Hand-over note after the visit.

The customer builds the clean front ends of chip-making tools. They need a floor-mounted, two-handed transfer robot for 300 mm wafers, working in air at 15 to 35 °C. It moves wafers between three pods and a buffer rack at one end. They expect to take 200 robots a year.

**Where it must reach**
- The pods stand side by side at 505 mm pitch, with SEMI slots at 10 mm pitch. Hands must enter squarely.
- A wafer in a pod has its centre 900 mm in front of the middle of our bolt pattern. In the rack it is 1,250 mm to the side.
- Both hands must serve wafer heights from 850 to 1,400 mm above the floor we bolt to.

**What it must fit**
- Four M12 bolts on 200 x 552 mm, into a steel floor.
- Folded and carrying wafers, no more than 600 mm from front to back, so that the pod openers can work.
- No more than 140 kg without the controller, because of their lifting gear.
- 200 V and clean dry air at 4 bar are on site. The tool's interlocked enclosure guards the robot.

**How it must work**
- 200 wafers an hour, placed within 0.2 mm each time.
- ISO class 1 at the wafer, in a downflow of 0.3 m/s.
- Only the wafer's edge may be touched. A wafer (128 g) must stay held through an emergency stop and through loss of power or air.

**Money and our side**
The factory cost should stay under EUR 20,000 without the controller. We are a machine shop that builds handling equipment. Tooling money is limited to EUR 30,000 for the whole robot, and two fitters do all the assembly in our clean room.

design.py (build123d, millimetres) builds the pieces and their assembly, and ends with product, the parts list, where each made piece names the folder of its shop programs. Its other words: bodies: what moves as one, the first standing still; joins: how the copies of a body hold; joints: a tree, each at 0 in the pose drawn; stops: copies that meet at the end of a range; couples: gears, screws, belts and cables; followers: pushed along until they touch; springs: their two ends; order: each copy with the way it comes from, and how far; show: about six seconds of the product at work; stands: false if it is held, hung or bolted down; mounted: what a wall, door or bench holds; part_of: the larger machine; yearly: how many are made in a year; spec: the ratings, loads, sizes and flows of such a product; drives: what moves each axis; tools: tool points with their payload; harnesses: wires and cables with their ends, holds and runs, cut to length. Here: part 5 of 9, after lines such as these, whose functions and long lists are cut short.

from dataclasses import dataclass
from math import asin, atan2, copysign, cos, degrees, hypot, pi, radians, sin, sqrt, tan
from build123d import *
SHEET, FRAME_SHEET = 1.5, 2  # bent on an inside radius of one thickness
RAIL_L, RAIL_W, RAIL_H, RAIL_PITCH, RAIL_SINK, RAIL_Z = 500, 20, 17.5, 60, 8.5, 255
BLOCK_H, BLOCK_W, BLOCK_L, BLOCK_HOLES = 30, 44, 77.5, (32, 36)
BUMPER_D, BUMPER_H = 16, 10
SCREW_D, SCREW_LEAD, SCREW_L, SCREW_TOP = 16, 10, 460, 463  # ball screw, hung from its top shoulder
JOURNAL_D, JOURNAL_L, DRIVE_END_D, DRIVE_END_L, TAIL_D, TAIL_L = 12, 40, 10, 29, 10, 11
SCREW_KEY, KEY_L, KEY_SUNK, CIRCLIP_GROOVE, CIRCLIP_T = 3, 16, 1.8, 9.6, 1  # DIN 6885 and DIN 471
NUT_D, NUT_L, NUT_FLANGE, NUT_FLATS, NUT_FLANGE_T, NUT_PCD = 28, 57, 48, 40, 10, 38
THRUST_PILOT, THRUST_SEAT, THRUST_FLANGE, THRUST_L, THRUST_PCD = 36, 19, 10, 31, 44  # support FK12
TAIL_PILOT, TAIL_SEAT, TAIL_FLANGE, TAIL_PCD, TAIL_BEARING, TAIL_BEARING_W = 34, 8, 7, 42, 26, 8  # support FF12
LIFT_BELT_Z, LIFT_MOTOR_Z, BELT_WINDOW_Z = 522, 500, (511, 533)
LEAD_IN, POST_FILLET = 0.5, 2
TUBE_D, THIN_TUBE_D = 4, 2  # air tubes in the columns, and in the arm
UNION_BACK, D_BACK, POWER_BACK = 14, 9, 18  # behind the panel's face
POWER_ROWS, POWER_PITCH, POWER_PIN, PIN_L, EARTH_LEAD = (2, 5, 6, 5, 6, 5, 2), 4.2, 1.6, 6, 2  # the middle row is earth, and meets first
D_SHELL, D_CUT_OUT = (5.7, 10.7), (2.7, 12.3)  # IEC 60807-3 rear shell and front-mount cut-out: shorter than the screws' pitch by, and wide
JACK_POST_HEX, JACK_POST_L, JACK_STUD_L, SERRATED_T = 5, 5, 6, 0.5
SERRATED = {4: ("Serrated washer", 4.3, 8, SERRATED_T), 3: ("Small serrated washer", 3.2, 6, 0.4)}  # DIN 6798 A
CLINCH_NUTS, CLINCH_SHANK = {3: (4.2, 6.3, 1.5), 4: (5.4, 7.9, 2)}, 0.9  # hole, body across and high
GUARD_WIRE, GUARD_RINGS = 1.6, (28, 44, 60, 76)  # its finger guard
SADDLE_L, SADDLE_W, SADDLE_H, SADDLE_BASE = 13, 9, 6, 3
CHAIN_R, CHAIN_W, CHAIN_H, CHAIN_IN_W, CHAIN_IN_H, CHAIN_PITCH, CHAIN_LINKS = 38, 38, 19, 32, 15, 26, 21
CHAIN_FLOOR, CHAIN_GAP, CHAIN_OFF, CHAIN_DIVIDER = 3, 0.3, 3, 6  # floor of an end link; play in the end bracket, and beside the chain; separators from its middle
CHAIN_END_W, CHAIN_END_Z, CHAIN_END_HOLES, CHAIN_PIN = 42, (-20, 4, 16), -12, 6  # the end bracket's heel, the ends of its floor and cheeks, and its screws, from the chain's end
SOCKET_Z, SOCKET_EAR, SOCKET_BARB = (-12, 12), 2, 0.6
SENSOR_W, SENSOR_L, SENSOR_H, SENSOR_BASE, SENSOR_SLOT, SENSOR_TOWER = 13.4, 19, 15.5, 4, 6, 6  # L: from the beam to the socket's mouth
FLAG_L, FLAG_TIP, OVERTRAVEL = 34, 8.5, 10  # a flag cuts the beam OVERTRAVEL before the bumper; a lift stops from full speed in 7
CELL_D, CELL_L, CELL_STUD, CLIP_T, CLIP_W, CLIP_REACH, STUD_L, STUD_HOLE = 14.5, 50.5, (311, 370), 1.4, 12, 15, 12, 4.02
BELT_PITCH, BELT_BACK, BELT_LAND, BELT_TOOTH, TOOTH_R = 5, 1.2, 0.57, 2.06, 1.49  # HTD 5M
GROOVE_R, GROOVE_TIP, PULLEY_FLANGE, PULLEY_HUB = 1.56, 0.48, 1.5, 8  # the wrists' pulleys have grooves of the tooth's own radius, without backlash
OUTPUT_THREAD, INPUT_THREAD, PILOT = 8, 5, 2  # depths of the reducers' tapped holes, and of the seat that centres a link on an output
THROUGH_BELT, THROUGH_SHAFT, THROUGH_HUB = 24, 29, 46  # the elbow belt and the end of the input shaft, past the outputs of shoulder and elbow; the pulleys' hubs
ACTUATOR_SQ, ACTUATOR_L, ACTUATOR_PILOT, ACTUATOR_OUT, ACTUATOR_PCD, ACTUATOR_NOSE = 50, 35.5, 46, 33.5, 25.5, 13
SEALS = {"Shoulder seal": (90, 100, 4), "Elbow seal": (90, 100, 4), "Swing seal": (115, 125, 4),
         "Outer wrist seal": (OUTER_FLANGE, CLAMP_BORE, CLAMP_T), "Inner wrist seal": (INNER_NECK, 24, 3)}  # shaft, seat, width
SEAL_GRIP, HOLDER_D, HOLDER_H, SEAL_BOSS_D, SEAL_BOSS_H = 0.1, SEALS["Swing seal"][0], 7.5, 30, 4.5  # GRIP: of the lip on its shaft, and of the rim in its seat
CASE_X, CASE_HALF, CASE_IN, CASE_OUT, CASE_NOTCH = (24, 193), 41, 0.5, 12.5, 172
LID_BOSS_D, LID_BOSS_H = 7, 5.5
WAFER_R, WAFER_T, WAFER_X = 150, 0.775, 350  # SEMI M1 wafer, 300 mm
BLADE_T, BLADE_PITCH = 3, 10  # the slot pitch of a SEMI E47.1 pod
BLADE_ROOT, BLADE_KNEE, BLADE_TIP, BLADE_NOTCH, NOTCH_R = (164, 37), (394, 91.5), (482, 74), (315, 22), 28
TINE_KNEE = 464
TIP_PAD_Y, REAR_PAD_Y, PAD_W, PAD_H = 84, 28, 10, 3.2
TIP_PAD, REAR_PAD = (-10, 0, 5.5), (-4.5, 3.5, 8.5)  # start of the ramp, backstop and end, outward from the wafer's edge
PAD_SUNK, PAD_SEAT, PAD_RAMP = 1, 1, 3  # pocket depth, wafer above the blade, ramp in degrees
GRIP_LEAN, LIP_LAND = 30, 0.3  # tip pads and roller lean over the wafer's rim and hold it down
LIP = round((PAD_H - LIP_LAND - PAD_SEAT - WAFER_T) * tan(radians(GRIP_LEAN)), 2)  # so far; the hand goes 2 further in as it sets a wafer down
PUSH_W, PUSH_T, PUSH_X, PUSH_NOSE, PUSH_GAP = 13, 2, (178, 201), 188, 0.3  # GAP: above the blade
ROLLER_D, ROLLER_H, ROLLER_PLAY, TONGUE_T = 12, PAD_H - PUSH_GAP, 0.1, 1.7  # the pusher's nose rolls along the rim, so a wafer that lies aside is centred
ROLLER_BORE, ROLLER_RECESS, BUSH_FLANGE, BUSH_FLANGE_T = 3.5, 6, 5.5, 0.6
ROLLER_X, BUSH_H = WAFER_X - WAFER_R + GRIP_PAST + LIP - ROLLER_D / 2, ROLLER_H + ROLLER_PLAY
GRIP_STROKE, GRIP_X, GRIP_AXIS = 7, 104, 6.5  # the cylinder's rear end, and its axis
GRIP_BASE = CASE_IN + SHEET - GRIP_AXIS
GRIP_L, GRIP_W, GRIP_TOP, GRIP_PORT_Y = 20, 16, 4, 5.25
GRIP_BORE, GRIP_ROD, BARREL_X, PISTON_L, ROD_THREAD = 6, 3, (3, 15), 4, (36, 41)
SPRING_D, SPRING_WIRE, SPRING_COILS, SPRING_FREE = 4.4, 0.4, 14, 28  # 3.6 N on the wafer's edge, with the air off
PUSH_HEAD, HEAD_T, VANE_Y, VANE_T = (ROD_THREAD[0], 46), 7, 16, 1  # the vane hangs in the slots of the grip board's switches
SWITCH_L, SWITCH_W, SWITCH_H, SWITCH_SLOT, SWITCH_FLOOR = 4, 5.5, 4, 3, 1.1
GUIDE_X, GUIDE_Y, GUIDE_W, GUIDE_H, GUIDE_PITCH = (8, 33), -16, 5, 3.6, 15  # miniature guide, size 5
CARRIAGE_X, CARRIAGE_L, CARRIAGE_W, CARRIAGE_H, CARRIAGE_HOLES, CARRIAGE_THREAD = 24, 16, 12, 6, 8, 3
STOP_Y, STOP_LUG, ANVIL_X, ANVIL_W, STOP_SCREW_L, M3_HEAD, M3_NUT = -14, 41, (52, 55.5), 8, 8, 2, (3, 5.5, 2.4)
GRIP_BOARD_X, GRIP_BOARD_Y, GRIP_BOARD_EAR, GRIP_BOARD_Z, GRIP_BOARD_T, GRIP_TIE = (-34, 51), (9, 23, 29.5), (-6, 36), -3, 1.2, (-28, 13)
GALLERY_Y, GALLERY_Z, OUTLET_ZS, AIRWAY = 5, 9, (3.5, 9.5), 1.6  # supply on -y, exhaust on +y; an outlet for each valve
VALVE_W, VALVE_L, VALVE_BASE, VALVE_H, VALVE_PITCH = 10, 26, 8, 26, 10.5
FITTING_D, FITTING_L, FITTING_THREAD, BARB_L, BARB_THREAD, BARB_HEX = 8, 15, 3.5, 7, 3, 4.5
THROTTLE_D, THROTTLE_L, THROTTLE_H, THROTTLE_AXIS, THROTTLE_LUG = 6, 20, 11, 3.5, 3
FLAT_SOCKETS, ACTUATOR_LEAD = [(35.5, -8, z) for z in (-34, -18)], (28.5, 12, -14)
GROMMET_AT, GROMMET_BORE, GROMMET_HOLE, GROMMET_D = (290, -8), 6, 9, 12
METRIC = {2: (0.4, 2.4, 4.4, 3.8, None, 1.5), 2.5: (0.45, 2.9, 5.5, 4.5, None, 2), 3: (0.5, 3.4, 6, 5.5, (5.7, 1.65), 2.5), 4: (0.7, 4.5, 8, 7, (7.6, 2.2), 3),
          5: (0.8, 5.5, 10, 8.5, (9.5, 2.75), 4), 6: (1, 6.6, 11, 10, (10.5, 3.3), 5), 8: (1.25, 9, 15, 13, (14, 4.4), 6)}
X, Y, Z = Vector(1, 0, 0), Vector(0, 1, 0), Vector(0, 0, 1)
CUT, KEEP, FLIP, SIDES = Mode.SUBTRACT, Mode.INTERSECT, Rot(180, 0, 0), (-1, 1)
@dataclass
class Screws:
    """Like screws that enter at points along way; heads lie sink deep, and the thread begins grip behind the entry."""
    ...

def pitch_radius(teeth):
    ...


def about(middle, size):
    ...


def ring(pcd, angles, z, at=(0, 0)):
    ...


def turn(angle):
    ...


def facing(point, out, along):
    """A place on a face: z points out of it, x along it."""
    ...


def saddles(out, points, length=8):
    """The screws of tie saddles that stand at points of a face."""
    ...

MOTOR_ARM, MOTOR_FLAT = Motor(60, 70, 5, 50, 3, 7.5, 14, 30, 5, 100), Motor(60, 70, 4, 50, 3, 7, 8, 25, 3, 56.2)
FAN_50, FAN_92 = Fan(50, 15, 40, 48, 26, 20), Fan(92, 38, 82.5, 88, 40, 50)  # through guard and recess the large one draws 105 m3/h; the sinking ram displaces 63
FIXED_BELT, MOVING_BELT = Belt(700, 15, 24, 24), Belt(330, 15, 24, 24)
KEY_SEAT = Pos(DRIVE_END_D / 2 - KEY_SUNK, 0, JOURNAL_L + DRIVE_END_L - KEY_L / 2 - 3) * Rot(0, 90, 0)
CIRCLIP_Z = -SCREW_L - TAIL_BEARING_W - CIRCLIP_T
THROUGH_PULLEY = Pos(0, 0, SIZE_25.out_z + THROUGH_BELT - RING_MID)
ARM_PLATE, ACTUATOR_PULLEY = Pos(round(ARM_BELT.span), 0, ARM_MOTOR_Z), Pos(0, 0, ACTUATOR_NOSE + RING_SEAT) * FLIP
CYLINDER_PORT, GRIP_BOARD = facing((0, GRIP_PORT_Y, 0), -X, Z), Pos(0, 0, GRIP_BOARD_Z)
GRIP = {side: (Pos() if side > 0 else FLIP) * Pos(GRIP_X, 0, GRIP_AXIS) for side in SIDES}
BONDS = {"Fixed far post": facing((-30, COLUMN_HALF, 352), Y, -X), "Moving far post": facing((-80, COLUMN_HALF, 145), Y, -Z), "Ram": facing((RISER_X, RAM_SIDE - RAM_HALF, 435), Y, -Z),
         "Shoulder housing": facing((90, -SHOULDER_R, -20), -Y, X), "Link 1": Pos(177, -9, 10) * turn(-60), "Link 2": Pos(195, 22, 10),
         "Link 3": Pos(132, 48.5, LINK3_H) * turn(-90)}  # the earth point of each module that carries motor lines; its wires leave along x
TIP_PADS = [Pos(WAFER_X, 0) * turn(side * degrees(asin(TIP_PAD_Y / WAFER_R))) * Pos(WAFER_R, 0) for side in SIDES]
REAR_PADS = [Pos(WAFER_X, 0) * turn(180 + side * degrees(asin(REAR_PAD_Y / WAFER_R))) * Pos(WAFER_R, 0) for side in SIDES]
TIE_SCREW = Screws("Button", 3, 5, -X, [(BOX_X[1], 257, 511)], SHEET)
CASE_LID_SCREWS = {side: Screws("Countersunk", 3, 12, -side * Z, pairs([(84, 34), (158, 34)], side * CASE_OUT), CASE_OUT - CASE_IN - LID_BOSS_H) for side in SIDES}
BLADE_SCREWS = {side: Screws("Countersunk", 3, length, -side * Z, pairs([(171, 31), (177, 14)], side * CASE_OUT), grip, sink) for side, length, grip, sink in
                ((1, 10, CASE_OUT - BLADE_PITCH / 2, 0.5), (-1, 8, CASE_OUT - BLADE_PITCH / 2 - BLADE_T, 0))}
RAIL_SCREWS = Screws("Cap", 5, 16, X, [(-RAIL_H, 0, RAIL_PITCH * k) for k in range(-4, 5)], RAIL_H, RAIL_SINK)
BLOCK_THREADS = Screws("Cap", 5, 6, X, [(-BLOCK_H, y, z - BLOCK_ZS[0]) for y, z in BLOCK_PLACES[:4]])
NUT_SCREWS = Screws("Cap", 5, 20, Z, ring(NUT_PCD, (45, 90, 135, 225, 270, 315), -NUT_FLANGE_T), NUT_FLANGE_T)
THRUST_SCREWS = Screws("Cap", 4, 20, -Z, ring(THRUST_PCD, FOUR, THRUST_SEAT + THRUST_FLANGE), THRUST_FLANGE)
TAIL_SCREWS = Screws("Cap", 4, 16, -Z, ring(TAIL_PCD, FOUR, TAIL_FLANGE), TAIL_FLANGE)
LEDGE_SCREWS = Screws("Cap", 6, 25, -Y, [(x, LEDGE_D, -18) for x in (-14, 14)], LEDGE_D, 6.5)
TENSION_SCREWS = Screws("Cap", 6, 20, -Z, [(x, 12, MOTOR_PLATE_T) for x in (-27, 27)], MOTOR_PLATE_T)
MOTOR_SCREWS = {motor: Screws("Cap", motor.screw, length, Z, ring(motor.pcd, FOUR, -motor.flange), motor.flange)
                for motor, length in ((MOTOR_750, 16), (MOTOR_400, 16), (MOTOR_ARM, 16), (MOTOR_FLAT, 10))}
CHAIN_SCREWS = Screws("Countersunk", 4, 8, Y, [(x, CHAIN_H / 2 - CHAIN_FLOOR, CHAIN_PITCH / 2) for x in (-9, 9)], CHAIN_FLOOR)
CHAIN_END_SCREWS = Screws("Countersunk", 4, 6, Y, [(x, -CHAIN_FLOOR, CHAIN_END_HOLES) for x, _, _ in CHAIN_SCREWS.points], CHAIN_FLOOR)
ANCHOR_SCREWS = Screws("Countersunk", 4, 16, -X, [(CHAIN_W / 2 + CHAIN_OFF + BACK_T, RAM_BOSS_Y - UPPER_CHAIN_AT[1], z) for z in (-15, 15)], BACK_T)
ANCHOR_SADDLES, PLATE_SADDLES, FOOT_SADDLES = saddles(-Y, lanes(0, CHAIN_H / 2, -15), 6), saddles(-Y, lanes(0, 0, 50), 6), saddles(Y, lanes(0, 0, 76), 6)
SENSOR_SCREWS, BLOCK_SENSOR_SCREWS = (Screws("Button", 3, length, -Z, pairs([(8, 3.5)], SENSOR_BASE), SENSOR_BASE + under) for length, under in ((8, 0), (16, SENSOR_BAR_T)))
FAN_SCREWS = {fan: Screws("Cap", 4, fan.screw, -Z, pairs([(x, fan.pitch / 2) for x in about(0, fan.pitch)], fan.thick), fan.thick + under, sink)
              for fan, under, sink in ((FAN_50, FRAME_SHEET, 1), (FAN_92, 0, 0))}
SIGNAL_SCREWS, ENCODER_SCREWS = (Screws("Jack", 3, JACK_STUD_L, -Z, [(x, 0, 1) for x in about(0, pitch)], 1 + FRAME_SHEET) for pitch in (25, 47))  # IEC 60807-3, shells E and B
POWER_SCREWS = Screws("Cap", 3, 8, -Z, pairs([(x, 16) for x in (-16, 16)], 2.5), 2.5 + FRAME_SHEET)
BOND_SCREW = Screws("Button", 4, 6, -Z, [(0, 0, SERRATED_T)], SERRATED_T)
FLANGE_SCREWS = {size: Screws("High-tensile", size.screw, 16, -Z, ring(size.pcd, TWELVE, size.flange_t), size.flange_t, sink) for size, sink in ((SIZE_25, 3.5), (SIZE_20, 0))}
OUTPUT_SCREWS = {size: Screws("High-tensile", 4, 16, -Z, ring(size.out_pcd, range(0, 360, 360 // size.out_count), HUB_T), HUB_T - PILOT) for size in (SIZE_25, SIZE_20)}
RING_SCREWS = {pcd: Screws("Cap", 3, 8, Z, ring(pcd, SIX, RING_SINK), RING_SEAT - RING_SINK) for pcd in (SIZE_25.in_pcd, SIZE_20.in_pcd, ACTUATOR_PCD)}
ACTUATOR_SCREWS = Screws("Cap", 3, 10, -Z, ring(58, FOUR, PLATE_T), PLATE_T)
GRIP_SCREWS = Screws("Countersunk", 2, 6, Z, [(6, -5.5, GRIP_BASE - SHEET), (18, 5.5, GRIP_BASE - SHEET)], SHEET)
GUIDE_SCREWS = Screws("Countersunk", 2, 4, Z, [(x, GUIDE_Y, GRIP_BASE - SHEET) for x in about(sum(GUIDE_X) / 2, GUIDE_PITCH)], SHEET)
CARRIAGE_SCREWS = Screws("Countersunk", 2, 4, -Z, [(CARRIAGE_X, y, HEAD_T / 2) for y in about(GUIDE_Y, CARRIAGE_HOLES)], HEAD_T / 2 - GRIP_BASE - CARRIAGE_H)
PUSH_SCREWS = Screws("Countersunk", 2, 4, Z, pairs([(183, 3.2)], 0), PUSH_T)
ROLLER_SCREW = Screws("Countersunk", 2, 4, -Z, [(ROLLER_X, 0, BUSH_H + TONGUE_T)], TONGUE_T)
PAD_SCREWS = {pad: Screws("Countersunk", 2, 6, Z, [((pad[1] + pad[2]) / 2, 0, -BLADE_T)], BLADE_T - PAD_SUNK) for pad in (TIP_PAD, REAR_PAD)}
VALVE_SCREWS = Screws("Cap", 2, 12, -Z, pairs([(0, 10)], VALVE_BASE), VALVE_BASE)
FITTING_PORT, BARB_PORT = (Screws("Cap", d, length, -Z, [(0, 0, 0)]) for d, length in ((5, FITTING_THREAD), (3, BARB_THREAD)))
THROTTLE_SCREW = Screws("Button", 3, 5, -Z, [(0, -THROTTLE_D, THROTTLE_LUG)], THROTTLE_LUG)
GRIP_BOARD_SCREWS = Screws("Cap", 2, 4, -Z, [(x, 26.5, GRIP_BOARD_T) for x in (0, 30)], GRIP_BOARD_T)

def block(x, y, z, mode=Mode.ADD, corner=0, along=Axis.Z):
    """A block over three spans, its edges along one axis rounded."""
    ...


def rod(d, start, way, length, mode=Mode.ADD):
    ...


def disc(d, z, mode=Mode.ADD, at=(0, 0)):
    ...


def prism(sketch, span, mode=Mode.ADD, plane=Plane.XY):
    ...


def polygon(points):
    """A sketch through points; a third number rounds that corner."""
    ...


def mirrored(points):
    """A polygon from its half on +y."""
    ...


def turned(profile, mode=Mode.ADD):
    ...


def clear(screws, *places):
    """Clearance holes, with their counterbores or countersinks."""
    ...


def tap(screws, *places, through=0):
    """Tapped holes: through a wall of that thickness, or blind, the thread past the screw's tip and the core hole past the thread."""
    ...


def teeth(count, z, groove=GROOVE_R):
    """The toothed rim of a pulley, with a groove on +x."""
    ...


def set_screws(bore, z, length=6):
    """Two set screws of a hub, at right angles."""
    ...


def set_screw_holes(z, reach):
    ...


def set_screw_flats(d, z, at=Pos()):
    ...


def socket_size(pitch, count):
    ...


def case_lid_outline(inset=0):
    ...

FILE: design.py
def make_case_lid():
    """Carries the whole grip drive, which is set on the bench"""
    at = GRIP[1].inverse()
    with BuildPart() as lid:
        prism(Pos(-GRIP_X, 0) * case_lid_outline(0.2), (GRIP_BASE - SHEET, GRIP_BASE))
        for x, y, _ in CASE_LID_SCREWS[1].points:
            disc(LID_BOSS_D, (GRIP_BASE, GRIP_BASE - SHEET + LID_BOSS_H), at=(x - GRIP_X, y))
        for x, y, _ in GRIP_BOARD_SCREWS.points:
            disc(5, (GRIP_BASE, GRIP_BOARD_Z), at=(x, y))
        block(ANVIL_X, about(STOP_Y, ANVIL_W), (GRIP_BASE, HEAD_T / 2))
        tap(CASE_LID_SCREWS[1], at, through=LID_BOSS_H)
        tap(GRIP_BOARD_SCREWS, GRIP_BOARD, through=GRIP_BOARD_Z - GRIP_BASE + SHEET)
        clear(GRIP_SCREWS)
        clear(GUIDE_SCREWS)
    return lid.part


def make_grip_board():
    (back, front), (inner, outer, ear) = GRIP_BOARD_X, GRIP_BOARD_Y
    with BuildPart() as board:
        prism(polygon([(back, inner, 1), (front, inner, 1), (front, outer, 1), (GRIP_BOARD_EAR[1], outer, 1), (GRIP_BOARD_EAR[1], ear, 3), (GRIP_BOARD_EAR[0], ear, 3),
                       (GRIP_BOARD_EAR[0], outer, 1), (back, outer, 1)]), (0, GRIP_BOARD_T))
        disc(3.2, (0, GRIP_BOARD_T), CUT, GRIP_TIE)
        for x, y, _ in GRIP_BOARD_SCREWS.points:
            disc(2.2, (0, GRIP_BOARD_T), CUT, (x, y))
    return board.part


def pad_outline(pad, grow=0):
    return mirrored([(pad[0] - grow, PAD_W / 2 + grow, 3), (pad[2] + grow, PAD_W / 2 + grow, 3)])


def make_blade():
    """Its top lies on z = 0."""
    half = [(*BLADE_ROOT, 3.5), (CASE_X[1] + 1, BLADE_ROOT[1]), BLADE_KNEE, (BLADE_TIP[0], BLADE_KNEE[1], 3), (*BLADE_TIP, 3), (TINE_KNEE, BLADE_TIP[1]), (*BLADE_NOTCH, NOTCH_R)]
    with BuildPart() as blade:
        prism(mirrored(half), (-BLADE_T, 0))
        for pad, places in ((TIP_PAD, TIP_PADS), (REAR_PAD, REAR_PADS)):
            for at in places:
                prism(at * pad_outline(pad, 0.05), (-PAD_SUNK, 0), CUT)
            clear(PAD_SCREWS[pad], *places)
        tap(BLADE_SCREWS[1], Pos(0, 0, -BLADE_PITCH / 2), through=BLADE_T)
    return blade.part


def ramp_height(x):
    return PAD_SEAT + x * tan(radians(PAD_RAMP))


def lip_foot():
    """Where the face that leans over the rim meets the ramp, as (x, z)."""
    x = round(WAFER_T / (1 / tan(radians(GRIP_LEAN)) + tan(radians(PAD_RAMP))), 2)
    return x, ramp_height(x)


def wafer_pad(pad, backstop):
    """A ramp that touches only the wafer's edge, and a backstop."""
    with BuildPart() as part:
        prism(pad_outline(pad), (-PAD_SUNK, PAD_H))
        prism(polygon([(pad[0], ramp_height(pad[0])), *backstop, (pad[0], PAD_H)]), about(0, PAD_W), CUT, Plane.XZ)
        tap(PAD_SCREWS[pad], through=PAD_SUNK + PAD_H)
    return part.part


def make_tip_pad():
    return wafer_pad(TIP_PAD, [lip_foot(), (-LIP, PAD_H - LIP_LAND), (-LIP, PAD_H)])


def make_rear_pad():
    stop = REAR_PAD[1]
    return wafer_pad(REAR_PAD, [(stop, ramp_height(stop)), (stop, PAD_H - 0.8), (stop + 0.8, PAD_H)])


def push_level(side):
    """The underside of the pusher, just clear of the blade."""
    return side * BLADE_PITCH / 2 + PUSH_GAP


def push_head():
    """Takes the cylinder's rod; a wing lies on the carriage, a lug holds the stop screw, and the vane points the other way"""
    (back, front), (outer, inner), top, half = PUSH_HEAD, about(GUIDE_Y, CARRIAGE_W + 2), HEAD_T / 2, PUSH_W / 2
    lug, tail = STOP_Y - ANVIL_W / 2, CARRIAGE_X - 5
    with BuildPart() as head:
        prism(polygon([(front, half), (back, half), (back, -half), (STOP_LUG, -half, 2), (STOP_LUG, lug), (front, lug)]), (-top, top))
        prism(polygon([(front, 0), (back, 0), (back, inner, 2), (tail, inner, 2), (tail, outer, 2), (front, outer)]), (GRIP_BASE + CARRIAGE_H, top))
        block(PUSH_HEAD, (0, VANE_Y), (top - VANE_T, top))
        block(PUSH_HEAD, about(VANE_Y, VANE_T), (0, top))
        rod(M3_NUT[0], (STOP_LUG, STOP_Y, 0), X, front - STOP_LUG, CUT)
        clear(CARRIAGE_SCREWS)
    return head.part


def push_bar(side):
    width, top = about(0, side * PUSH_W), CASE_OUT - 0.5 - push_level(side) if side > 0 else 2 * PUSH_T
    head, root, flare = Pos(0, 0, -push_level(side)) * GRIP[side], GRIP_X + PUSH_HEAD[1], width[0] - 3 * side
    with BuildPart() as bar:
        add(head * push_head())
        prism(polygon([(root - 2, width[1]), (root - 2, flare), (root, flare), (root, width[0], 2), (PUSH_X[0], width[0]), (PUSH_X[0], width[1])]), (0, PUSH_T))
        block((PUSH_X[0] - 6, PUSH_NOSE), width, (PUSH_T, 2 * PUSH_T))
        block((PUSH_X[0], PUSH_NOSE), width, (PUSH_T, top))
        tap(Screws("Cap", GRIP_ROD, ROD_THREAD[1] - ROD_THREAD[0], X, [(PUSH_HEAD[0], 0, 0)]), head)
        tap(PUSH_SCREWS, through=top - PUSH_T)
    return bar.part


def make_upper_push_bar():
    return push_bar(1)


def make_lower_push_bar():
    return push_bar(-1)


def make_grip_spring():
    return make_ring(SPRING_D - 2 * SPRING_WIRE, SPRING_D, PUSH_HEAD[0] - GRIP_L)


def make_push_pad():
    """Its tail lies under the push bar, and the roller hangs under its tongue."""
    top, wide = BUSH_H + TONGUE_T, about(0, PUSH_W)
    with BuildPart() as pad:
        prism(mirrored([(PUSH_X[0], PUSH_W / 2), (PUSH_X[1], PUSH_W / 2, 6)]), (0, top))
        block((PUSH_X[0], PUSH_NOSE + 0.2), wide, (PUSH_T, top), CUT)
        block((ROLLER_X - ROLLER_D / 2 - PUSH_GAP, PUSH_X[1]), wide, (0, BUSH_H), CUT)
        clear(PUSH_SCREWS)
        clear(ROLLER_SCREW)
    return pad.part


def make_push_roller():
    r, bore, recess, land = ROLLER_D / 2, ROLLER_BORE / 2, ROLLER_RECESS / 2, ROLLER_H - LIP_LAND
    with BuildPart() as roller:
        turned([(recess, 0), (round(r - land * tan(radians(GRIP_LEAN)), 2), 0), (r, land), (r, ROLLER_H), (bore, ROLLER_H), (bore, BUSH_FLANGE_T), (recess, BUSH_FLANGE_T)])
    return roller.part


def make_roller_bush():
    with BuildPart() as bush:
        disc(BUSH_FLANGE, (0, BUSH_FLANGE_T))
        disc(ROLLER_BORE - 0.06, (0, BUSH_H))
        disc(ROLLER_SCREW.d, (0, BUSH_H), CUT)  # tapped M2
    return bush.part


# ---- Bought parts
def hexagon(flats, z, mode=Mode.ADD):
    with BuildSketch() as shape:
        RegularPolygon(flats / 2, 6, major_radius=False)
    prism(shape.sketch, z, mode)


def make_screw(kind, d, length):
    pitch, _, _, cap, button, key = METRIC[d]
    r, lead = d / 2, pitch / 2
    top = {"Cap": d, "Button": button and button[1]}.get(kind, 0)
    with BuildSketch() as profile:
        with BuildLine():
            neck = -0.62 * d if kind == "Countersunk" else 0
            Polyline((0, top), (0, -length), (r - lead, -length), (r, lead - length), (r, neck))
            if kind == "Cap":
                Polyline((r, 0), (cap / 2, 0), (cap / 2, 0.9 * d), (cap / 2 - 0.1 * d, d), (0, d))
            elif kind == "Button":
                Polyline((r, 0), (button[0] / 2, 0), (button[0] / 2, 0.15 * top))
                RadiusArc((button[0] / 2, 0.15 * top), (0.45 * d, top), -0.7 * button[0])
                Line((0.45 * d, top), (0, top))
            elif kind == "Countersunk":
                Polyline((r, neck), (1.12 * d, 0), (0, 0))
            else:
                Line((r, 0), (0, 0))
        make_face()
    with BuildPart() as screw:
        revolve(Plane.XZ * profile.sketch, axis=Axis.Z)
        hexagon({"Cap": key, "Set": r}.get(kind, round(1.3 * d) / 2), (top - 0.4 * d, top), CUT)
    return screw.part


def make_hexagon_screw(d, flats, high, length):
    with BuildPart() as screw:
        hexagon(flats, (0, high))
        turned([(0, 0), (0.6 * flats, 0), (0.6 * flats, 0.85 * high), (0.49 * flats, high), (0, high)], KEEP)
        disc(d, (-length, 0))
    return screw.part


def make_nut(d, flats, high):
    with BuildPart() as nut:
        hexagon(flats, (0, high))
        disc(d, (0, high), CUT)
    return nut.part

def make_clinch_nut(d):
    shank, body, high = CLINCH_NUTS[d]
    with BuildPart() as nut:
        disc(shank, (-CLINCH_SHANK, 0))
        disc(body, (0, high))
        disc(d, (-CLINCH_SHANK, high), CUT)
    return nut.part


def make_jack_post():
    """Holds a D-sub socket, and takes the lock screw of its plug."""
    with BuildPart() as post:
        hexagon(JACK_POST_HEX, (0, JACK_POST_L))
        disc(SIGNAL_SCREWS.d, (-JACK_STUD_L, 0))
        disc(SIGNAL_SCREWS.d, (1, JACK_POST_L), CUT)
    return post.part


def make_ring(bore, outside, high):
    """A washer, a spacer, or one ring of a bearing."""
    with BuildPart() as part:
        disc(outside, (0, high))
        disc(bore, (0, high), CUT)
    return part.part


def make_dowel(d, length):
    with BuildPart() as dowel:
        disc(d, (0, length))
        chamfer(dowel.edges().filter_by(GeomType.CIRCLE), 0.6)
    return dowel.part


def make_bumper():
    with BuildPart() as bumper:
        disc(BUMPER_D, (0, BUMPER_H))
        fillet(bumper.edges().sort_by(Axis.Z)[-1], 2)
        disc(4, (-6, 0))
    return bumper.part


def rail_section(grow=0):
    half, waist = RAIL_W / 2 + grow, 7.3 + grow
    return mirrored([(0, half), (-5, half), (-8, waist), (-10, waist), (-13, half), (-RAIL_H - grow, half)])


def make_rail():
    with BuildPart() as rail:
        prism(rail_section(), about(0, RAIL_L))
        clear(RAIL_SCREWS)
    return rail.part


def grease_nipple(at):
    with BuildPart() as nipple:
        hexagon(5, (0, 2.5))
        turned([(0, 0), (1.5, 0), (1.5, 4), (2.2, 5), (1.2, 7), (0, 7)])
    add(at * nipple.part)


def make_ball_block():
    with BuildPart() as part:
        block((-BLOCK_H, -4.6), about(0, BLOCK_W), about(0, 50.5))
        block((0.5 - BLOCK_H, -4.6), about(0, BLOCK_W - 1), about(0, BLOCK_L))  # end caps and wipers
        prism(rail_section(0.05), about(0, BLOCK_L), CUT)
        tap(BLOCK_THREADS, through=BLOCK_THREADS.length)
        grease_nipple(Pos(6 - BLOCK_H, 0, BLOCK_L / 2))
    return part.part


def make_ball_screw():
    key, groove = make_key(), make_ring(CIRCLIP_GROOVE, SCREW_D, CIRCLIP_T + 0.1)
    with BuildPart() as screw:
        end = JOURNAL_L + DRIVE_END_L
        disc(TAIL_D, (-SCREW_L - TAIL_L, 0))
        disc(SCREW_D, (-SCREW_L, 0))
        disc(JOURNAL_D, (0, JOURNAL_L))
        disc(DRIVE_END_D, (JOURNAL_L, end))
        add(KEY_SEAT * key, mode=CUT)
        add(Pos(0, 0, CIRCLIP_Z - 0.1) * groove, mode=CUT)
    return screw.part


def make_key():
    with BuildPart() as key:
        with BuildSketch():
            SlotOverall(KEY_L, SCREW_KEY)
        extrude(amount=SCREW_KEY)
    return key.part


def make_circlip():
    with BuildPart() as clip:
        disc(12.5, (0, CIRCLIP_T), at=(0, 0.4))
        block(about(0, 8.4), (-7.2, -3), (0, CIRCLIP_T), corner=1)
        disc(CIRCLIP_GROOVE, (0, CIRCLIP_T), CUT)
        block(about(0, 2.4), (-8, 0), (0, CIRCLIP_T), CUT)
        for side in SIDES:
            disc(1.5, (0, CIRCLIP_T), CUT, (side * 2.7, -5.8))
    return clip.part


def make_ball_nut():
    with BuildPart() as nut:
        disc(NUT_FLANGE, (-NUT_FLANGE_T, 0))
        block(about(0, NUT_FLATS), about(0, NUT_FLANGE), (-NUT_FLANGE_T, 0), KEEP)
        disc(NUT_D, (0, NUT_L - NUT_FLANGE_T))
        disc(SCREW_D + 0.4, about(0, 2 * NUT_L), CUT)
        clear(NUT_SCREWS)
        grease_nipple(Pos(ring(NUT_PCD + 2, [112.5], -NUT_FLANGE_T)[0]) * FLIP)
    return nut.part


def make_thrust_support():
    with BuildPart() as support:
        top = THRUST_SEAT + THRUST_FLANGE
        disc(54, (THRUST_SEAT, top))
        block(about(0, 44), about(0, 44), (THRUST_SEAT, top), KEEP)
        disc(THRUST_PILOT, (1, top))
        disc(20, (0, top), CUT)
        clear(THRUST_SCREWS)
    return support.part


def make_tail_support():
    with BuildPart() as support:
        disc(52, (0, TAIL_FLANGE))
        block(about(0, 42), about(0, 42), (0, TAIL_FLANGE), KEEP)
        disc(TAIL_PILOT, (-TAIL_SEAT, 0))
        disc(TAIL_BEARING + 0.06, (-TAIL_SEAT, TAIL_FLANGE), CUT)
        clear(TAIL_SCREWS)
    return support.part


def make_lock_nut():
    with BuildPart() as nut:
        add(make_ring(JOURNAL_D, 22, 8))
        with PolarLocations(11, 4):
            Box(3, 3, 16, mode=CUT)
    return nut.part


def make_motor(motor):
    half = motor.square / 2
    with BuildPart() as case:
        block((-half, half), (-half, half), (-motor.length, 0))
        chamfer(case.edges().filter_by(Axis.Z), 0.06 * motor.square)
        disc(motor.pilot, (0, motor.pilot_h))
        disc(motor.shaft + 0.2, (-0.8 * motor.length, motor.pilot_h), CUT)
        for x, y, z in MOTOR_SCREWS[motor].points:
            disc(2 * motor.screw + 2, (-motor.length, z), CUT, (x, y))
        clear(MOTOR_SCREWS[motor])
        if motor == MOTOR_FLAT:
            for x, y, z in FLAT_SOCKETS:
                block((half, 2 * x - half), (y - 12, y), about(z, 14))
        else:
            for x, y, z in motor.sockets:
                block(about(x, 16), (half, y), about(z, 12))
    return case.part


def make_motor_shaft(motor):
    with BuildPart() as shaft:
        disc(motor.shaft, (-0.75 * motor.length, motor.shaft_l))
        block((0, motor.shaft / 2 + 0.4 * motor.key), about(0, motor.key), (0.3 * motor.shaft_l, 0.9 * motor.shaft_l))
    return shaft.part


def make_actuator():
    with BuildPart() as case:
        block(about(0, ACTUATOR_SQ), about(0, ACTUATOR_SQ), (-ACTUATOR_L, 0), corner=4)
        block(about(ACTUATOR_LEAD[0], 7), about(ACTUATOR_LEAD[1], 12), (ACTUATOR_LEAD[2], -4))
        disc(ACTUATOR_PILOT, (0, ACTUATOR_NOSE - 4))
        disc(ACTUATOR_OUT + 0.2, (-10.5, ACTUATOR_NOSE), CUT)
        tap(ACTUATOR_SCREWS, through=8)
    return case.part


def input_threads(pcd, at):
    tap(RING_SCREWS[pcd], at, through=INPUT_THREAD)


def make_actuator_output():
    with BuildPart() as output:
        disc(ACTUATOR_OUT, (-10, ACTUATOR_NOSE))
        input_threads(ACTUATOR_PCD, ACTUATOR_PULLEY)
    return output.part


def make_reducer(size):
    with BuildPart() as housing:
        disc(size.flange, (0, size.flange_t))
        disc(size.body, (-size.depth, size.out_z - 1))
        chamfer([rim for rim in housing.edges().filter_by(GeomType.CIRCLE) if rim.arc_center.Z > size.flange_t or rim.arc_center.Z > 0 and 2 * rim.radius > size.body], LEAD_IN)  # for a seal's lip
        disc(size.out_d + 0.2, (2, size.out_z), CUT)
        disc(size.in_d + 0.2, (-size.depth, 2), CUT)
        clear(FLANGE_SCREWS[size])
    return housing.part


def make_reducer_output(size):
    with BuildPart() as output:
        disc(size.out_d, (2.1, size.out_z + PILOT))
        disc(size.shaft + 0.2, (0, size.out_z + PILOT), CUT)
        tap(OUTPUT_SCREWS[size], Pos(0, 0, size.out_z), through=OUTPUT_THREAD)
    return output.part


def make_reducer_input(size, past):
    with BuildPart() as shaft:
        disc(size.in_d, (size.in_z, 2))
        disc(size.shaft, (0, size.out_z + past))
        disc(size.bore, (size.in_z, size.out_z + past), CUT)
        input_threads(size.in_pcd, size.pulley)
        if past == THROUGH_SHAFT:
            set_screw_flats(size.shaft, -PULLEY_HUB / 2, THROUGH_PULLEY)
    return shaft.part


def make_pulley(count, width, bore, key, flanges=(0, 1)):
    """Standing on its hub; flanges: 0 beside the hub, 1 at the other end. A belt slides on over an end that has none."""
    flange, top = round(2 * pitch_radius(count)) + 4, PULLEY_HUB + len(flanges) * PULLEY_FLANGE + width + 2
    with BuildPart() as pulley:
        disc(flange - 10, (0, PULLEY_HUB))
        teeth(count, (PULLEY_HUB, top))
        for k in flanges:
            disc(flange, ((PULLEY_HUB, PULLEY_HUB + PULLEY_FLANGE), (top - PULLEY_FLANGE, top))[k])
        disc(bore, (0, top), CUT)
        block((0, bore / 2 + 0.5 * key), about(0, key), (0, top), CUT)
        set_screw_holes(PULLEY_HUB / 2, flange / 2)
    return pulley.part


def make_belt(belt):
    flank = [(TOOTH_R * sin(radians(a)), BELT_TOOTH - TOOTH_R + TOOTH_R * cos(radians(a))) for a in (-112.5, -55, -18, 18, 55, 112.5)]
    back, s = [], 0
    for length, radius in belt.stretches:
        start, middle, end = (belt.point(at, BELT_BACK) for at in (s, s + length / 2, s + length if s + length < belt.length - 1 else 0))
        back.append(Edge.make_three_point_arc(start, middle, end) if radius else Edge.make_line(start, end))
        s += length
    toothed = [belt.point(belt.first_tooth + s + along, -BELT_LAND - deep) for s in range(0, belt.length, BELT_PITCH) for along, deep in flank]
    with BuildSketch() as section:
        add(Face(Wire(back), [Wire.make_polygon(toothed)]))
    with BuildPart() as part:
        prism(section.sketch, about(0, belt.width))
    return part.part


def make_drag_chain(end):
    """It stands on its anchored end, bends over toward +y and comes down to the height end. Separators keep the three lanes apart."""
    bend = (CHAIN_LINKS * CHAIN_PITCH - pi * CHAIN_R + end) / 2
    with BuildLine() as path:
        Line((0, 0), (0, bend))
        CenterArc((CHAIN_R, bend), CHAIN_R, 180, -180)
        Line((2 * CHAIN_R, bend), (2 * CHAIN_R, end))

    def band(thick):
        with BuildSketch() as shape:
            with Locations((CHAIN_R, bend)):
                Circle(CHAIN_R + thick / 2)
                Circle(CHAIN_R - thick / 2, mode=CUT)
                Rectangle(4 * CHAIN_R, 2 * CHAIN_R, align=(Align.CENTER, Align.MAX), mode=CUT)
            for y, low in ((0, 0), (2 * CHAIN_R, end)):
                with Locations((y, low)):
                    Rectangle(thick, bend - low, align=(Align.CENTER, Align.MIN))
        return shape.sketch

    with BuildSketch() as gaps:  # between the cross bars
        for k in range(1, CHAIN_LINKS):
            way = path.wire() % (k / CHAIN_LINKS)
            with Locations(path.wire() @ (k / CHAIN_LINKS)):
                Rectangle(CHAIN_PITCH / 2, CHAIN_H + 3, rotation=degrees(atan2(way.Y, way.X)))
    with BuildPart() as chain:
        prism(band(CHAIN_H), about(0, CHAIN_W), plane=Plane.YZ)
        prism(band(CHAIN_IN_H), about(0, CHAIN_IN_W), CUT, Plane.YZ)
        for side in SIDES:
            prism(band(CHAIN_H), about(side * CHAIN_DIVIDER, 1), plane=Plane.YZ)
        prism(gaps.sketch, about(0, CHAIN_IN_W), CUT, Plane.YZ)
        block(about(0, CHAIN_IN_W), about(0, CHAIN_H), (0, CHAIN_PITCH), CUT)
        block(about(0, CHAIN_IN_W), (CHAIN_H / 2, CHAIN_H / 2 - CHAIN_FLOOR), (0, CHAIN_PITCH - 4))
        clear(CHAIN_SCREWS)
    return chain.part


def make_chain_end():
    """Its floor lies on y = 0."""
    heel, toe, top = CHAIN_END_Z
    with BuildPart() as bracket:
        block(about(0, CHAIN_END_W), (-CHAIN_FLOOR - CHAIN_H, 0), (heel, top), corner=2, along=Axis.X)
        block(about(0, CHAIN_W + 2 * CHAIN_GAP), (-CHAIN_FLOOR - CHAIN_H, -CHAIN_FLOOR), (heel, top), CUT)
        block(about(0, CHAIN_W + 2 * CHAIN_GAP), (-CHAIN_FLOOR, 0), (toe, top), CUT)
        rod(CHAIN_PIN, (-CHAIN_END_W / 2, -CHAIN_FLOOR - CHAIN_GAP - CHAIN_H / 2, CHAIN_H / 2), X, CHAIN_END_W, CUT)
        clear(CHAIN_END_SCREWS)
    return bracket.part


def make_fan(fan):
    with BuildPart() as frame:
        block(about(0, fan.square), about(0, fan.square), (0, fan.thick), corner=4)
        disc(fan.bore, (0, fan.thick), CUT)
        disc(fan.hub, (0, 2.5))
        disc(8, (0, fan.thick - 3))
        for size in ((fan.square - 1, 3), (3, fan.square - 1)):
            block(about(0, size[0]), about(0, size[1]), (0, 2))
        clear(FAN_SCREWS[fan])
    return frame.part


def make_fan_rotor(fan):
    blade = (fan.bore - fan.hub) / 2
    with BuildPart() as rotor:
        disc(fan.hub, (3, fan.thick - 1))
        with Locations((0, 0, fan.thick / 2 + 1)), PolarLocations((fan.hub + blade) / 2 - fan.thick / 10, 7):
            Box(blade, fan.hub / 2, 1, rotation=(35, 0, 0))
        disc(8.2, (3, fan.thick - 2.9), CUT)
    return rotor.part


def make_fan_guard():
    """Wire rings welded under a cross with four eyes; it hangs from z = 0."""
    eyes, r = [(x, y) for x, y, _ in FAN_SCREWS[FAN_92].points], GUARD_WIRE / 2
    with BuildPart() as guard:
        with Locations(Pos(0, 0, -r) * turn(45), Pos(0, 0, -r) * turn(-45)):
            Box(2 * hypot(*eyes[0]), GUARD_WIRE, GUARD_WIRE)
        for at in eyes:
            disc(METRIC[4][1] + 2 * GUARD_WIRE, (-GUARD_WIRE, 0), at=at)
            disc(METRIC[4][1], (-GUARD_WIRE, 0), CUT, at)
        with Locations((0, 0, -2.5 * r)):
            for d in GUARD_RINGS:
                Torus(d / 2, r)
    return guard.part


def d_contacts(count, z):
    """Three staggered rows."""
    row = (count + 1) // 3
    return [(2.29 * (k % row - row / 2 + (0.25 if k // row == 1 else 0.75)), 1.98 * (1 - k // row), z) for k in range(count)]


def power_contacts(z):
    """Row by row from the top."""
    return [(POWER_PITCH * sin(pi / 3) * (len(POWER_ROWS) // 2 - row), POWER_PITCH * (k - (count - 1) / 2), z) for row, count in enumerate(POWER_ROWS) for k in range(count)]


def make_d_socket(screws, count):
    """IEC 60807-3, mounted from the front."""
    half = screws.points[1][0]
    with BuildPart() as socket:
        block(about(0, 2 * half + 6), about(0, 12.5), (0, 1), corner=1)
        prism(polygon([(4.3 - half, 3.9, 2), (5.7 - half, -3.9, 2), (half - 5.7, -3.9, 2), (half - 4.3, 3.9, 2)]), (1, 7))
        block(about(0, 2 * half - D_SHELL[0]), about(0, D_SHELL[1]), (-D_BACK, 0), corner=2)
        for x, y, _ in d_contacts(count, 0):
            disc(1, (3, 7), CUT, (x, y))
        clear(screws)
    return socket.part


def make_power_socket():
    """An inlet: its pins stand in the shroud, and the controller's cable ends in sleeves that a finger can't reach."""
    with BuildPart() as socket:
        block(about(0, 40), about(0, 40), (0, 2.5), corner=4)
        disc(37, (0, 14))
        disc(31, (4, 14), CUT)
        block((14, 16), about(0, 3), (4, 14))  # key
        disc(29.6, (-POWER_BACK, 0))
        for x, y, _ in power_contacts(0):
            disc(POWER_PIN, (0, 4 + PIN_L + (0 if x else EARTH_LEAD)), at=(x, y))
        clear(POWER_SCREWS)
    return socket.part


def make_air_union(thread, out, tube):
    with BuildPart() as union:
        disc(thread, (-UNION_BACK, out - 2))
        hexagon(thread + 2, (0, 5))
        disc(tube + 4.5, (0, out))  # release collar
        disc(tube, (0, out), CUT)
        disc(TUBE_D, (-UNION_BACK, 0), CUT)
    return union.part


def make_tie_mount(tapped):
    """The cables lie along x. It is screwed from behind, or else through its own floor."""
    with BuildPart() as mount:
        block(about(0, SADDLE_L), about(0, SADDLE_W), (0, SADDLE_H), corner=1.5)
        block(about(0, 3), about(0, SADDLE_W), (SADDLE_H - 2, SADDLE_H - 0.9), CUT)
        if tapped:
            disc(TIE_SCREW.d, (0, SADDLE_H - 0.9), CUT)
        else:
            disc(7, (SADDLE_BASE, SADDLE_H), CUT)
            clear(saddles(Z, [(0, 0, 0)]))
    return mount.part


def make_shelf_socket(pitch, count):
    """A crimp housing that snaps into the shelf from below."""
    wide, long = socket_size(pitch, count)
    body, ear, top = long / 2, long / 2 + SOCKET_EAR, SOCKET_Z[1]
    latch = [(body, top), (ear - 0.5, top), (ear + SOCKET_BARB, FRAME_SHEET + 1), (ear + SOCKET_BARB, FRAME_SHEET + 0.1), (ear, FRAME_SHEET + 0.1), (ear, 0.5),
             (ear - 0.9, 0.5), (ear - 1.2, top - 1.5), (body, top - 1.5)]
    with BuildPart() as socket:
        block(about(0, wide), about(0, long), SOCKET_Z)
        block(about(0, wide), about(0, 2 * ear + 2), (-1.5, 0))
        for side in SIDES:
            prism(polygon([(side * y, z) for y, z in latch]), about(0, 4), plane=Plane.YZ)
        block(about(0, wide - 1.6), about(0, long - 1.6), (top - 2 * pitch - 0.6, top), CUT)
    return socket.part


def make_limit_sensor():
    """A slotted light barrier; the flag passes along x."""
    with BuildPart() as sensor:
        block(about(0, SENSOR_TOWER), about(0, SENSOR_W), (0, SENSOR_H))
        block(about(0, SENSOR_TOWER), about(0, SENSOR_SLOT), (FLAG_TIP - 2, SENSOR_H), CUT)
        block((0, SENSOR_L), about(0, SENSOR_W), (0, SENSOR_BASE))
        block((SENSOR_L - 6, SENSOR_L), about(0, 8), (0, 6))
        clear(SENSOR_SCREWS)
    return sensor.part


def make_stud():
    with BuildPart() as stud:
        disc(4, (0, STUD_L))
        chamfer(stud.edges().sort_by(Axis.Z)[-1], 0.45)
    return stud.part


def make_cell():
    with BuildPart() as cell:
        disc(CELL_D, about(0, CELL_L))
        fillet(cell.edges().filter_by(GeomType.CIRCLE), 1)
    return cell.part


def make_clip(d, t, wide, reach, screw):
    """A P-clip: its screw stands at the origin, its loop on +x."""
    with BuildSketch() as band:
        add(polygon([(-wide / 2, 0), (reach, 0), (reach, 2 * t + 0.2), (-wide / 2, 2 * t + 0.2)]))
        with Locations((reach, d / 2 + t)):
            Circle(d / 2 + t)
            Circle(d / 2, mode=CUT)
    with BuildPart() as clip:
        prism(band.sketch, about(0, wide), plane=Plane.XZ)
        block((-wide, reach), about(0, wide), (t + 0.05, t + 0.2), CUT)
        disc(METRIC[screw][1], (0, d), CUT)
    return clip.part


def make_grip_cylinder():
    """The port in its rear end feeds the rod's side of the piston; the other side is vented."""
    passage = (BARREL_X[1] - 0.5, GRIP_PORT_Y, 0)
    with BuildPart() as cylinder:
        block((0, GRIP_L), about(0, GRIP_W), (GRIP_BASE, GRIP_TOP))
        rod(GRIP_BORE, (BARREL_X[0], 0, 0), X, BARREL_X[1] - BARREL_X[0], CUT)
        rod(GRIP_ROD + 0.1, (0, 0, 0), X, GRIP_L, CUT)
        rod(AIRWAY, CYLINDER_PORT.position, X, BARREL_X[1] + 0.5, CUT)
        rod(0.8, passage, -Y, GRIP_PORT_Y, CUT)
        tap(BARB_PORT, CYLINDER_PORT, through=BARB_THREAD + 1)
        tap(GRIP_SCREWS, through=GRIP_TOP - GRIP_BASE)
    return cylinder.part


def make_grip_rod():
    piston = BARREL_X[0] + GRIP_STROKE
    with BuildPart() as part:
        rod(GRIP_BORE - 0.1, (piston, 0, 0), X, PISTON_L)
        rod(GRIP_ROD, (piston, 0, 0), X, ROD_THREAD[1] - piston)
    return part.part


def guide_section(grow=0):
    half, waist, top = GUIDE_W / 2 + grow, GUIDE_W / 2 - 0.5 + grow, GRIP_BASE + GUIDE_H
    corners = [(half, GRIP_BASE), (half, top - 1.7), (waist, top - 1.2), (half, top - 0.7), (half, top + grow)]
    return polygon([(GUIDE_Y + side * y, z) for side in SIDES for y, z in corners[::side]])


def make_grip_rail():
    with BuildPart() as rail:
        prism(guide_section(), GUIDE_X, plane=Plane.YZ)
        tap(GUIDE_SCREWS, through=GUIDE_H)
    return rail.part


def make_grip_carriage():
    low, top = GRIP_BASE + 1.5, GRIP_BASE + CARRIAGE_H
    with BuildPart() as carriage:
        block(about(CARRIAGE_X, 9.6), about(GUIDE_Y, CARRIAGE_W), (low, top))
        block(about(CARRIAGE_X, CARRIAGE_L), about(GUIDE_Y, CARRIAGE_W - 0.4), (low, top - 0.2))  # end caps
        prism(guide_section(0.03), GUIDE_X, CUT, Plane.YZ)
        tap(CARRIAGE_SCREWS, through=CARRIAGE_THREAD)
    return carriage.part


def make_slot_switch():
    """The vane passes along x."""
    with BuildPart() as switch:
        block(about(0, SWITCH_L), about(0, SWITCH_W), (0, SWITCH_H))
        block(about(0, SWITCH_L), about(0, SWITCH_SLOT), (SWITCH_FLOOR, SWITCH_H), CUT)
    return switch.part


def make_grip_valve():
    with BuildPart() as valve:
        block(about(0, VALVE_W), about(0, VALVE_L), (0, VALVE_BASE))
        block(about(0, VALVE_W), about(0, 14), (0, VALVE_H), corner=1)
        for y in (-GALLERY_Y, 0, GALLERY_Y):
            disc(AIRWAY, (0, VALVE_BASE / 2), CUT, (0, y))
        clear(VALVE_SCREWS)
    return valve.part


def make_air_fitting():
    with BuildPart() as fitting:
        disc(FITTING_PORT.d, (-FITTING_THREAD, FITTING_L))
        disc(FITTING_D, (0, FITTING_L - 2.5))
        disc(FITTING_D, (FITTING_L - 1, FITTING_L))  # release collar
        disc(THIN_TUBE_D, (2, FITTING_L), CUT)
        hexagon(1.5, (-FITTING_THREAD, 2), CUT)
    return fitting.part


def make_barb():
    with BuildPart() as barb:
        disc(BARB_PORT.d, (-BARB_THREAD, 0))
        hexagon(BARB_HEX, (0, 3))
        disc(AIRWAY, (0, BARB_L))
        disc(0.9, (-BARB_THREAD, BARB_L), CUT)
    return barb.part


def make_speed_controller():
    """Two needles with check valves, one for each way: the pusher meets the wafer softly."""
    with BuildPart() as body:
        rod(THROTTLE_D, (-THROTTLE_L / 2, 0, THROTTLE_AXIS), X, THROTTLE_L)
        block(about(0, THROTTLE_D + 1), (-1.5 * THROTTLE_D, 1), (0, THROTTLE_LUG), corner=1)
        for x in about(0, THROTTLE_L / 2):
            disc(4, (THROTTLE_AXIS, THROTTLE_H - 3), at=(x, 0))
            disc(2, (THROTTLE_AXIS, THROTTLE_H), at=(x, 0))
            disc(4.5, (THROTTLE_H - 2, THROTTLE_H), at=(x, 0))
        rod(THIN_TUBE_D, (-THROTTLE_L / 2, 0, THROTTLE_AXIS), X, THROTTLE_L, CUT)
        clear(THROTTLE_SCREW)
    return body.part


def make_seal(name):
    """A lip seal with a rubber outside, its back on z = 0."""
    shaft, seat, width = SEALS[name]
    r, wall = shaft / 2, (seat - shaft) / 8
    with BuildPart() as seal:
        turned([(r + wall / 2, 0), (seat / 2 + SEAL_GRIP, 0), (seat / 2 + SEAL_GRIP, width), (seat / 2 - wall, width), (seat / 2 - wall, wall), (r + 1.2 * wall, wall),
                (r + wall, 0.85 * width), (r + 0.3 * wall, 0.85 * width), (r - SEAL_GRIP, 0.7 * width)])
    return seal.part


def make_grommet():
    bore, groove, rim, top = GROMMET_BORE / 2, GROMMET_HOLE / 2, GROMMET_D / 2, FRAME_SHEET + 2
    with BuildPart() as grommet:
        turned([(bore, -2, 0.6), (groove - 0.3, -2), (groove + 0.6, 0), (groove, 0), (groove, FRAME_SHEET), (rim, FRAME_SHEET), (rim, top, 1), (bore, top, 1)])
    return grommet.part


# ---- Where each copy stands, module by module in the order of assembly
PLACES, BODIES, JOINTS, SPRINGS, TIES, CLINCHED = {}, {}, [], [], {}, {}


def xyz(vector):
    return [round(v, 6) + 0.0 for v in vector]


@dataclass
class Site:
    """A frame on a body. Ways and places are given in that frame."""
    body: str
    at: Location

    def __mul__(self, at):
        return Site(self.body, self.at * at)

    def point(self, *point):
        return xyz((self.at * Pos(point)).position)

    def way(self, way):
        return xyz((self.at * Pos(way)).position - self.at.position)

    def joint(self, kind, name, body, span=None, axis=Z, **more):
        """A new body on a joint at this frame."""
        JOINTS.append({"name": name, "type": kind, "on": self.body, "moves": body, "at": xyz(self.at.position), "axis": self.way(axis), **({"range": list(span)} if span else {}), **more})
        return Site(body, self.at)

    def rotor(self, name):
        return self.joint("hinge", name, name)

    def copy(self, name):
        PLACES.setdefault(name, []).append(self.at)
        BODIES.setdefault(self.body, []).append(f"{name}-{len(PLACES[name])}")
        return BODIES[self.body][-1]

    def step(self, copies, way=None, travel=0):
        return [{"put": copies, **({"from": self.way(way), "travel": travel} if travel else {})}]

    def put(self, name, way=None, travel=0, places=(Pos(),)):
        return self.step([(self * at).copy(name) for at in places], way, travel)

    def screws(self, screws, *places, lead=2):
        seats = [entry * Pos(0, 0, -screws.sink) for at in places or [Pos()] for entry in screws.entries(at)]
        return (self * seats[0]).step([(self * seat).copy(screws.name) for seat in seats], Z, screws.length + screws.sink + lead)

    def from_aside(self, steps, way, travel):
        """Those steps, with a move from the side before their own."""
        return [{"put": step["put"], "path": [xyz(Vector(step["from"]) * step["travel"]), self.way(way * travel)]} for step in steps]

    def group(self, name, steps, way, travel):
        return [{"group": name, "steps": steps}, *self.step(["@" + name], way, travel)]

    def ties(self, label, screws, along, tapped=False):
        """Tie saddles under their screws, or tapped mounts behind the wall that the screws pass."""
        name, out = ("Cable tie mount", screws.way) if tapped else ("Tie saddle", -screws.way)
        TIES[label] = [(self * facing(Vector(point) + screws.way * screws.grip, out, along)).copy(name) for point in screws.points]
        return self.step(TIES[label], out, 10) + self.screws(screws, lead=SADDLE_H)

    def screwed(self, name, screws, travel=20):
        return self.put(name, Z, travel) + self.screws(screws)

    def nuts(self, name, screws, behind):
        """Nuts that lie behind the screws' entries."""
        return self.put(name, screws.way, 10, [entry * Pos(0, 0, -behind) * turn(90) * FLIP for entry in screws.entries()])

    def clinch_nuts(self, sheet, *patterns):
        steps = [step for screws in patterns for step in self.nuts(f"Clinch nut M{screws.d}", screws, screws.grip + FRAME_SHEET)]
        CLINCHED.update({nut: f"{sheet}-1" for step in steps for nut in step["put"]})
        return steps

    def bond(self, piece):
        """The washer's teeth cut through the coat."""
        return (self * BONDS[piece]).screwed("Serrated washer", BOND_SCREW, 10)

    def earthed(self, screws):
        """Screws that bond a cover: each has a serrated washer under its head."""
        name, *_, t = SERRATED[screws.d]
        return self.put(name, -screws.way, 3, screws.entries()) + self.screws(screws, Pos(-screws.way * t))

    def belt(self, name):
        """An endless belt is hung slack on one pulley and slid over the open end of the other; then its motor or idler is drawn tight and screwed down"""
        return [{"put": [self.copy(name)], "in_place": "wound"}]


def pulley_base(belt):
    """From the middle of a belt to the hub end of its bought pulley."""
    return Pos(0, 0, -(belt.width / 2 + 1 + PULLEY_FLANGE + PULLEY_HUB))


def fit_pulley(site, name, bore, way=Z, z=PULLEY_HUB / 2, lead=6, flat=0):
    steps = site.put(name, way, 40)
    for screws in set_screws(bore - 2 * flat, z):
        steps += site.screws(screws, lead=lead)
    return steps


def fit_motor(site, name, motor, pulley, belt, rise, angle=0, flip=Pos(), sockets=0):
    """A motor with its pulley, for a belt that lies rise above the flange and comes from the angle's far side; sockets: their angle from +y."""
    shaft = site.rotor(name.lower()) * turn(angle + belt.driver_turn)
    return site.step([(site * turn(sockets)).copy(name), shaft.copy(name + " shaft")]) + fit_pulley(shaft * Pos(0, 0, rise) * flip * pulley_base(belt), pulley, motor.shaft, (flip * Pos(Z)).position)


def fit_lift_motor(column, stage, ledge, reach, motor, plate, belt, angle, sockets=0):
    site = column * ledge * Pos(0, reach)
    steps = fit_motor(site, f"{stage} lift motor", motor, f"{stage} motor pulley", belt, LIFT_BELT_Z - LIFT_MOTOR_Z, angle, sockets=sockets)
    steps += site.put(plate, Z, 50) + site.screws(MOTOR_SCREWS[motor])
    return ((column * ledge).put("Motor ledge", Y, 40) + column.screws(LEDGE_SCREWS, ledge) + site.group(f"{stage.lower()} lift drive", steps, Y, 120)
            + (site * turn(angle) * Pos(-belt.span, 0, LIFT_BELT_Z - LIFT_MOTOR_Z)).belt(f"{stage} lift belt") + column.screws(TENSION_SCREWS, ledge))

def fit_ball_screw(top, nut, stage, bracket, angle, on_nut=(), on_bracket=()):
    """A ball screw with its nut, its thrust bearing in the bracket, and its pulley."""
    screw = top.rotor(f"{stage} screw") * turn(angle)
    support = top.put(bracket) + top.step([top.copy("Thrust support"), screw.copy("Thrust support sleeve")], Z, 40) + top.screws(THRUST_SCREWS) + list(on_bracket)
    steps = top.step([screw.copy("Ball screw"), nut.copy("Ball nut")]) + list(on_nut) + top.group(f"{stage} thrust bearing", support, Z, 100)
    steps += (screw * Pos(0, 0, THRUST_L)).put("Lock nut", Z, 50) + (screw * KEY_SEAT).put("Key", Z, 10)
    steps += fit_pulley(screw * Pos(0, 0, LIFT_BELT_Z - SCREW_TOP) * pulley_base(FIXED_BELT), "Screw pulley", DRIVE_END_D)
    return steps + (screw * Pos(0, 0, CIRCLIP_Z + CIRCLIP_T)).put("Tail bearing", -Z, 20) + (screw * Pos(0, 0, CIRCLIP_Z)).put("Circlip", -Z, 10)


def fit_floor(column, plate, screw, bumpers):
    return column.put(plate) + (column * Pos(*screw)).screwed("Tail support", TAIL_SCREWS) + column.put("Bumper", Z, 20, [Pos(*at) for at in bumpers])


def fit_chain(anchor, stage, way, travel):
    steps = anchor.put("Chain anchor") + anchor.ties(f"{stage.lower()} anchor", ANCHOR_SADDLES, Z) + anchor.put(f"{stage} drag chain", Z, 60) + anchor.screws(CHAIN_SCREWS)
    return anchor.group(f"{stage.lower()} chain", steps, way, travel) + anchor.screws(ANCHOR_SCREWS)
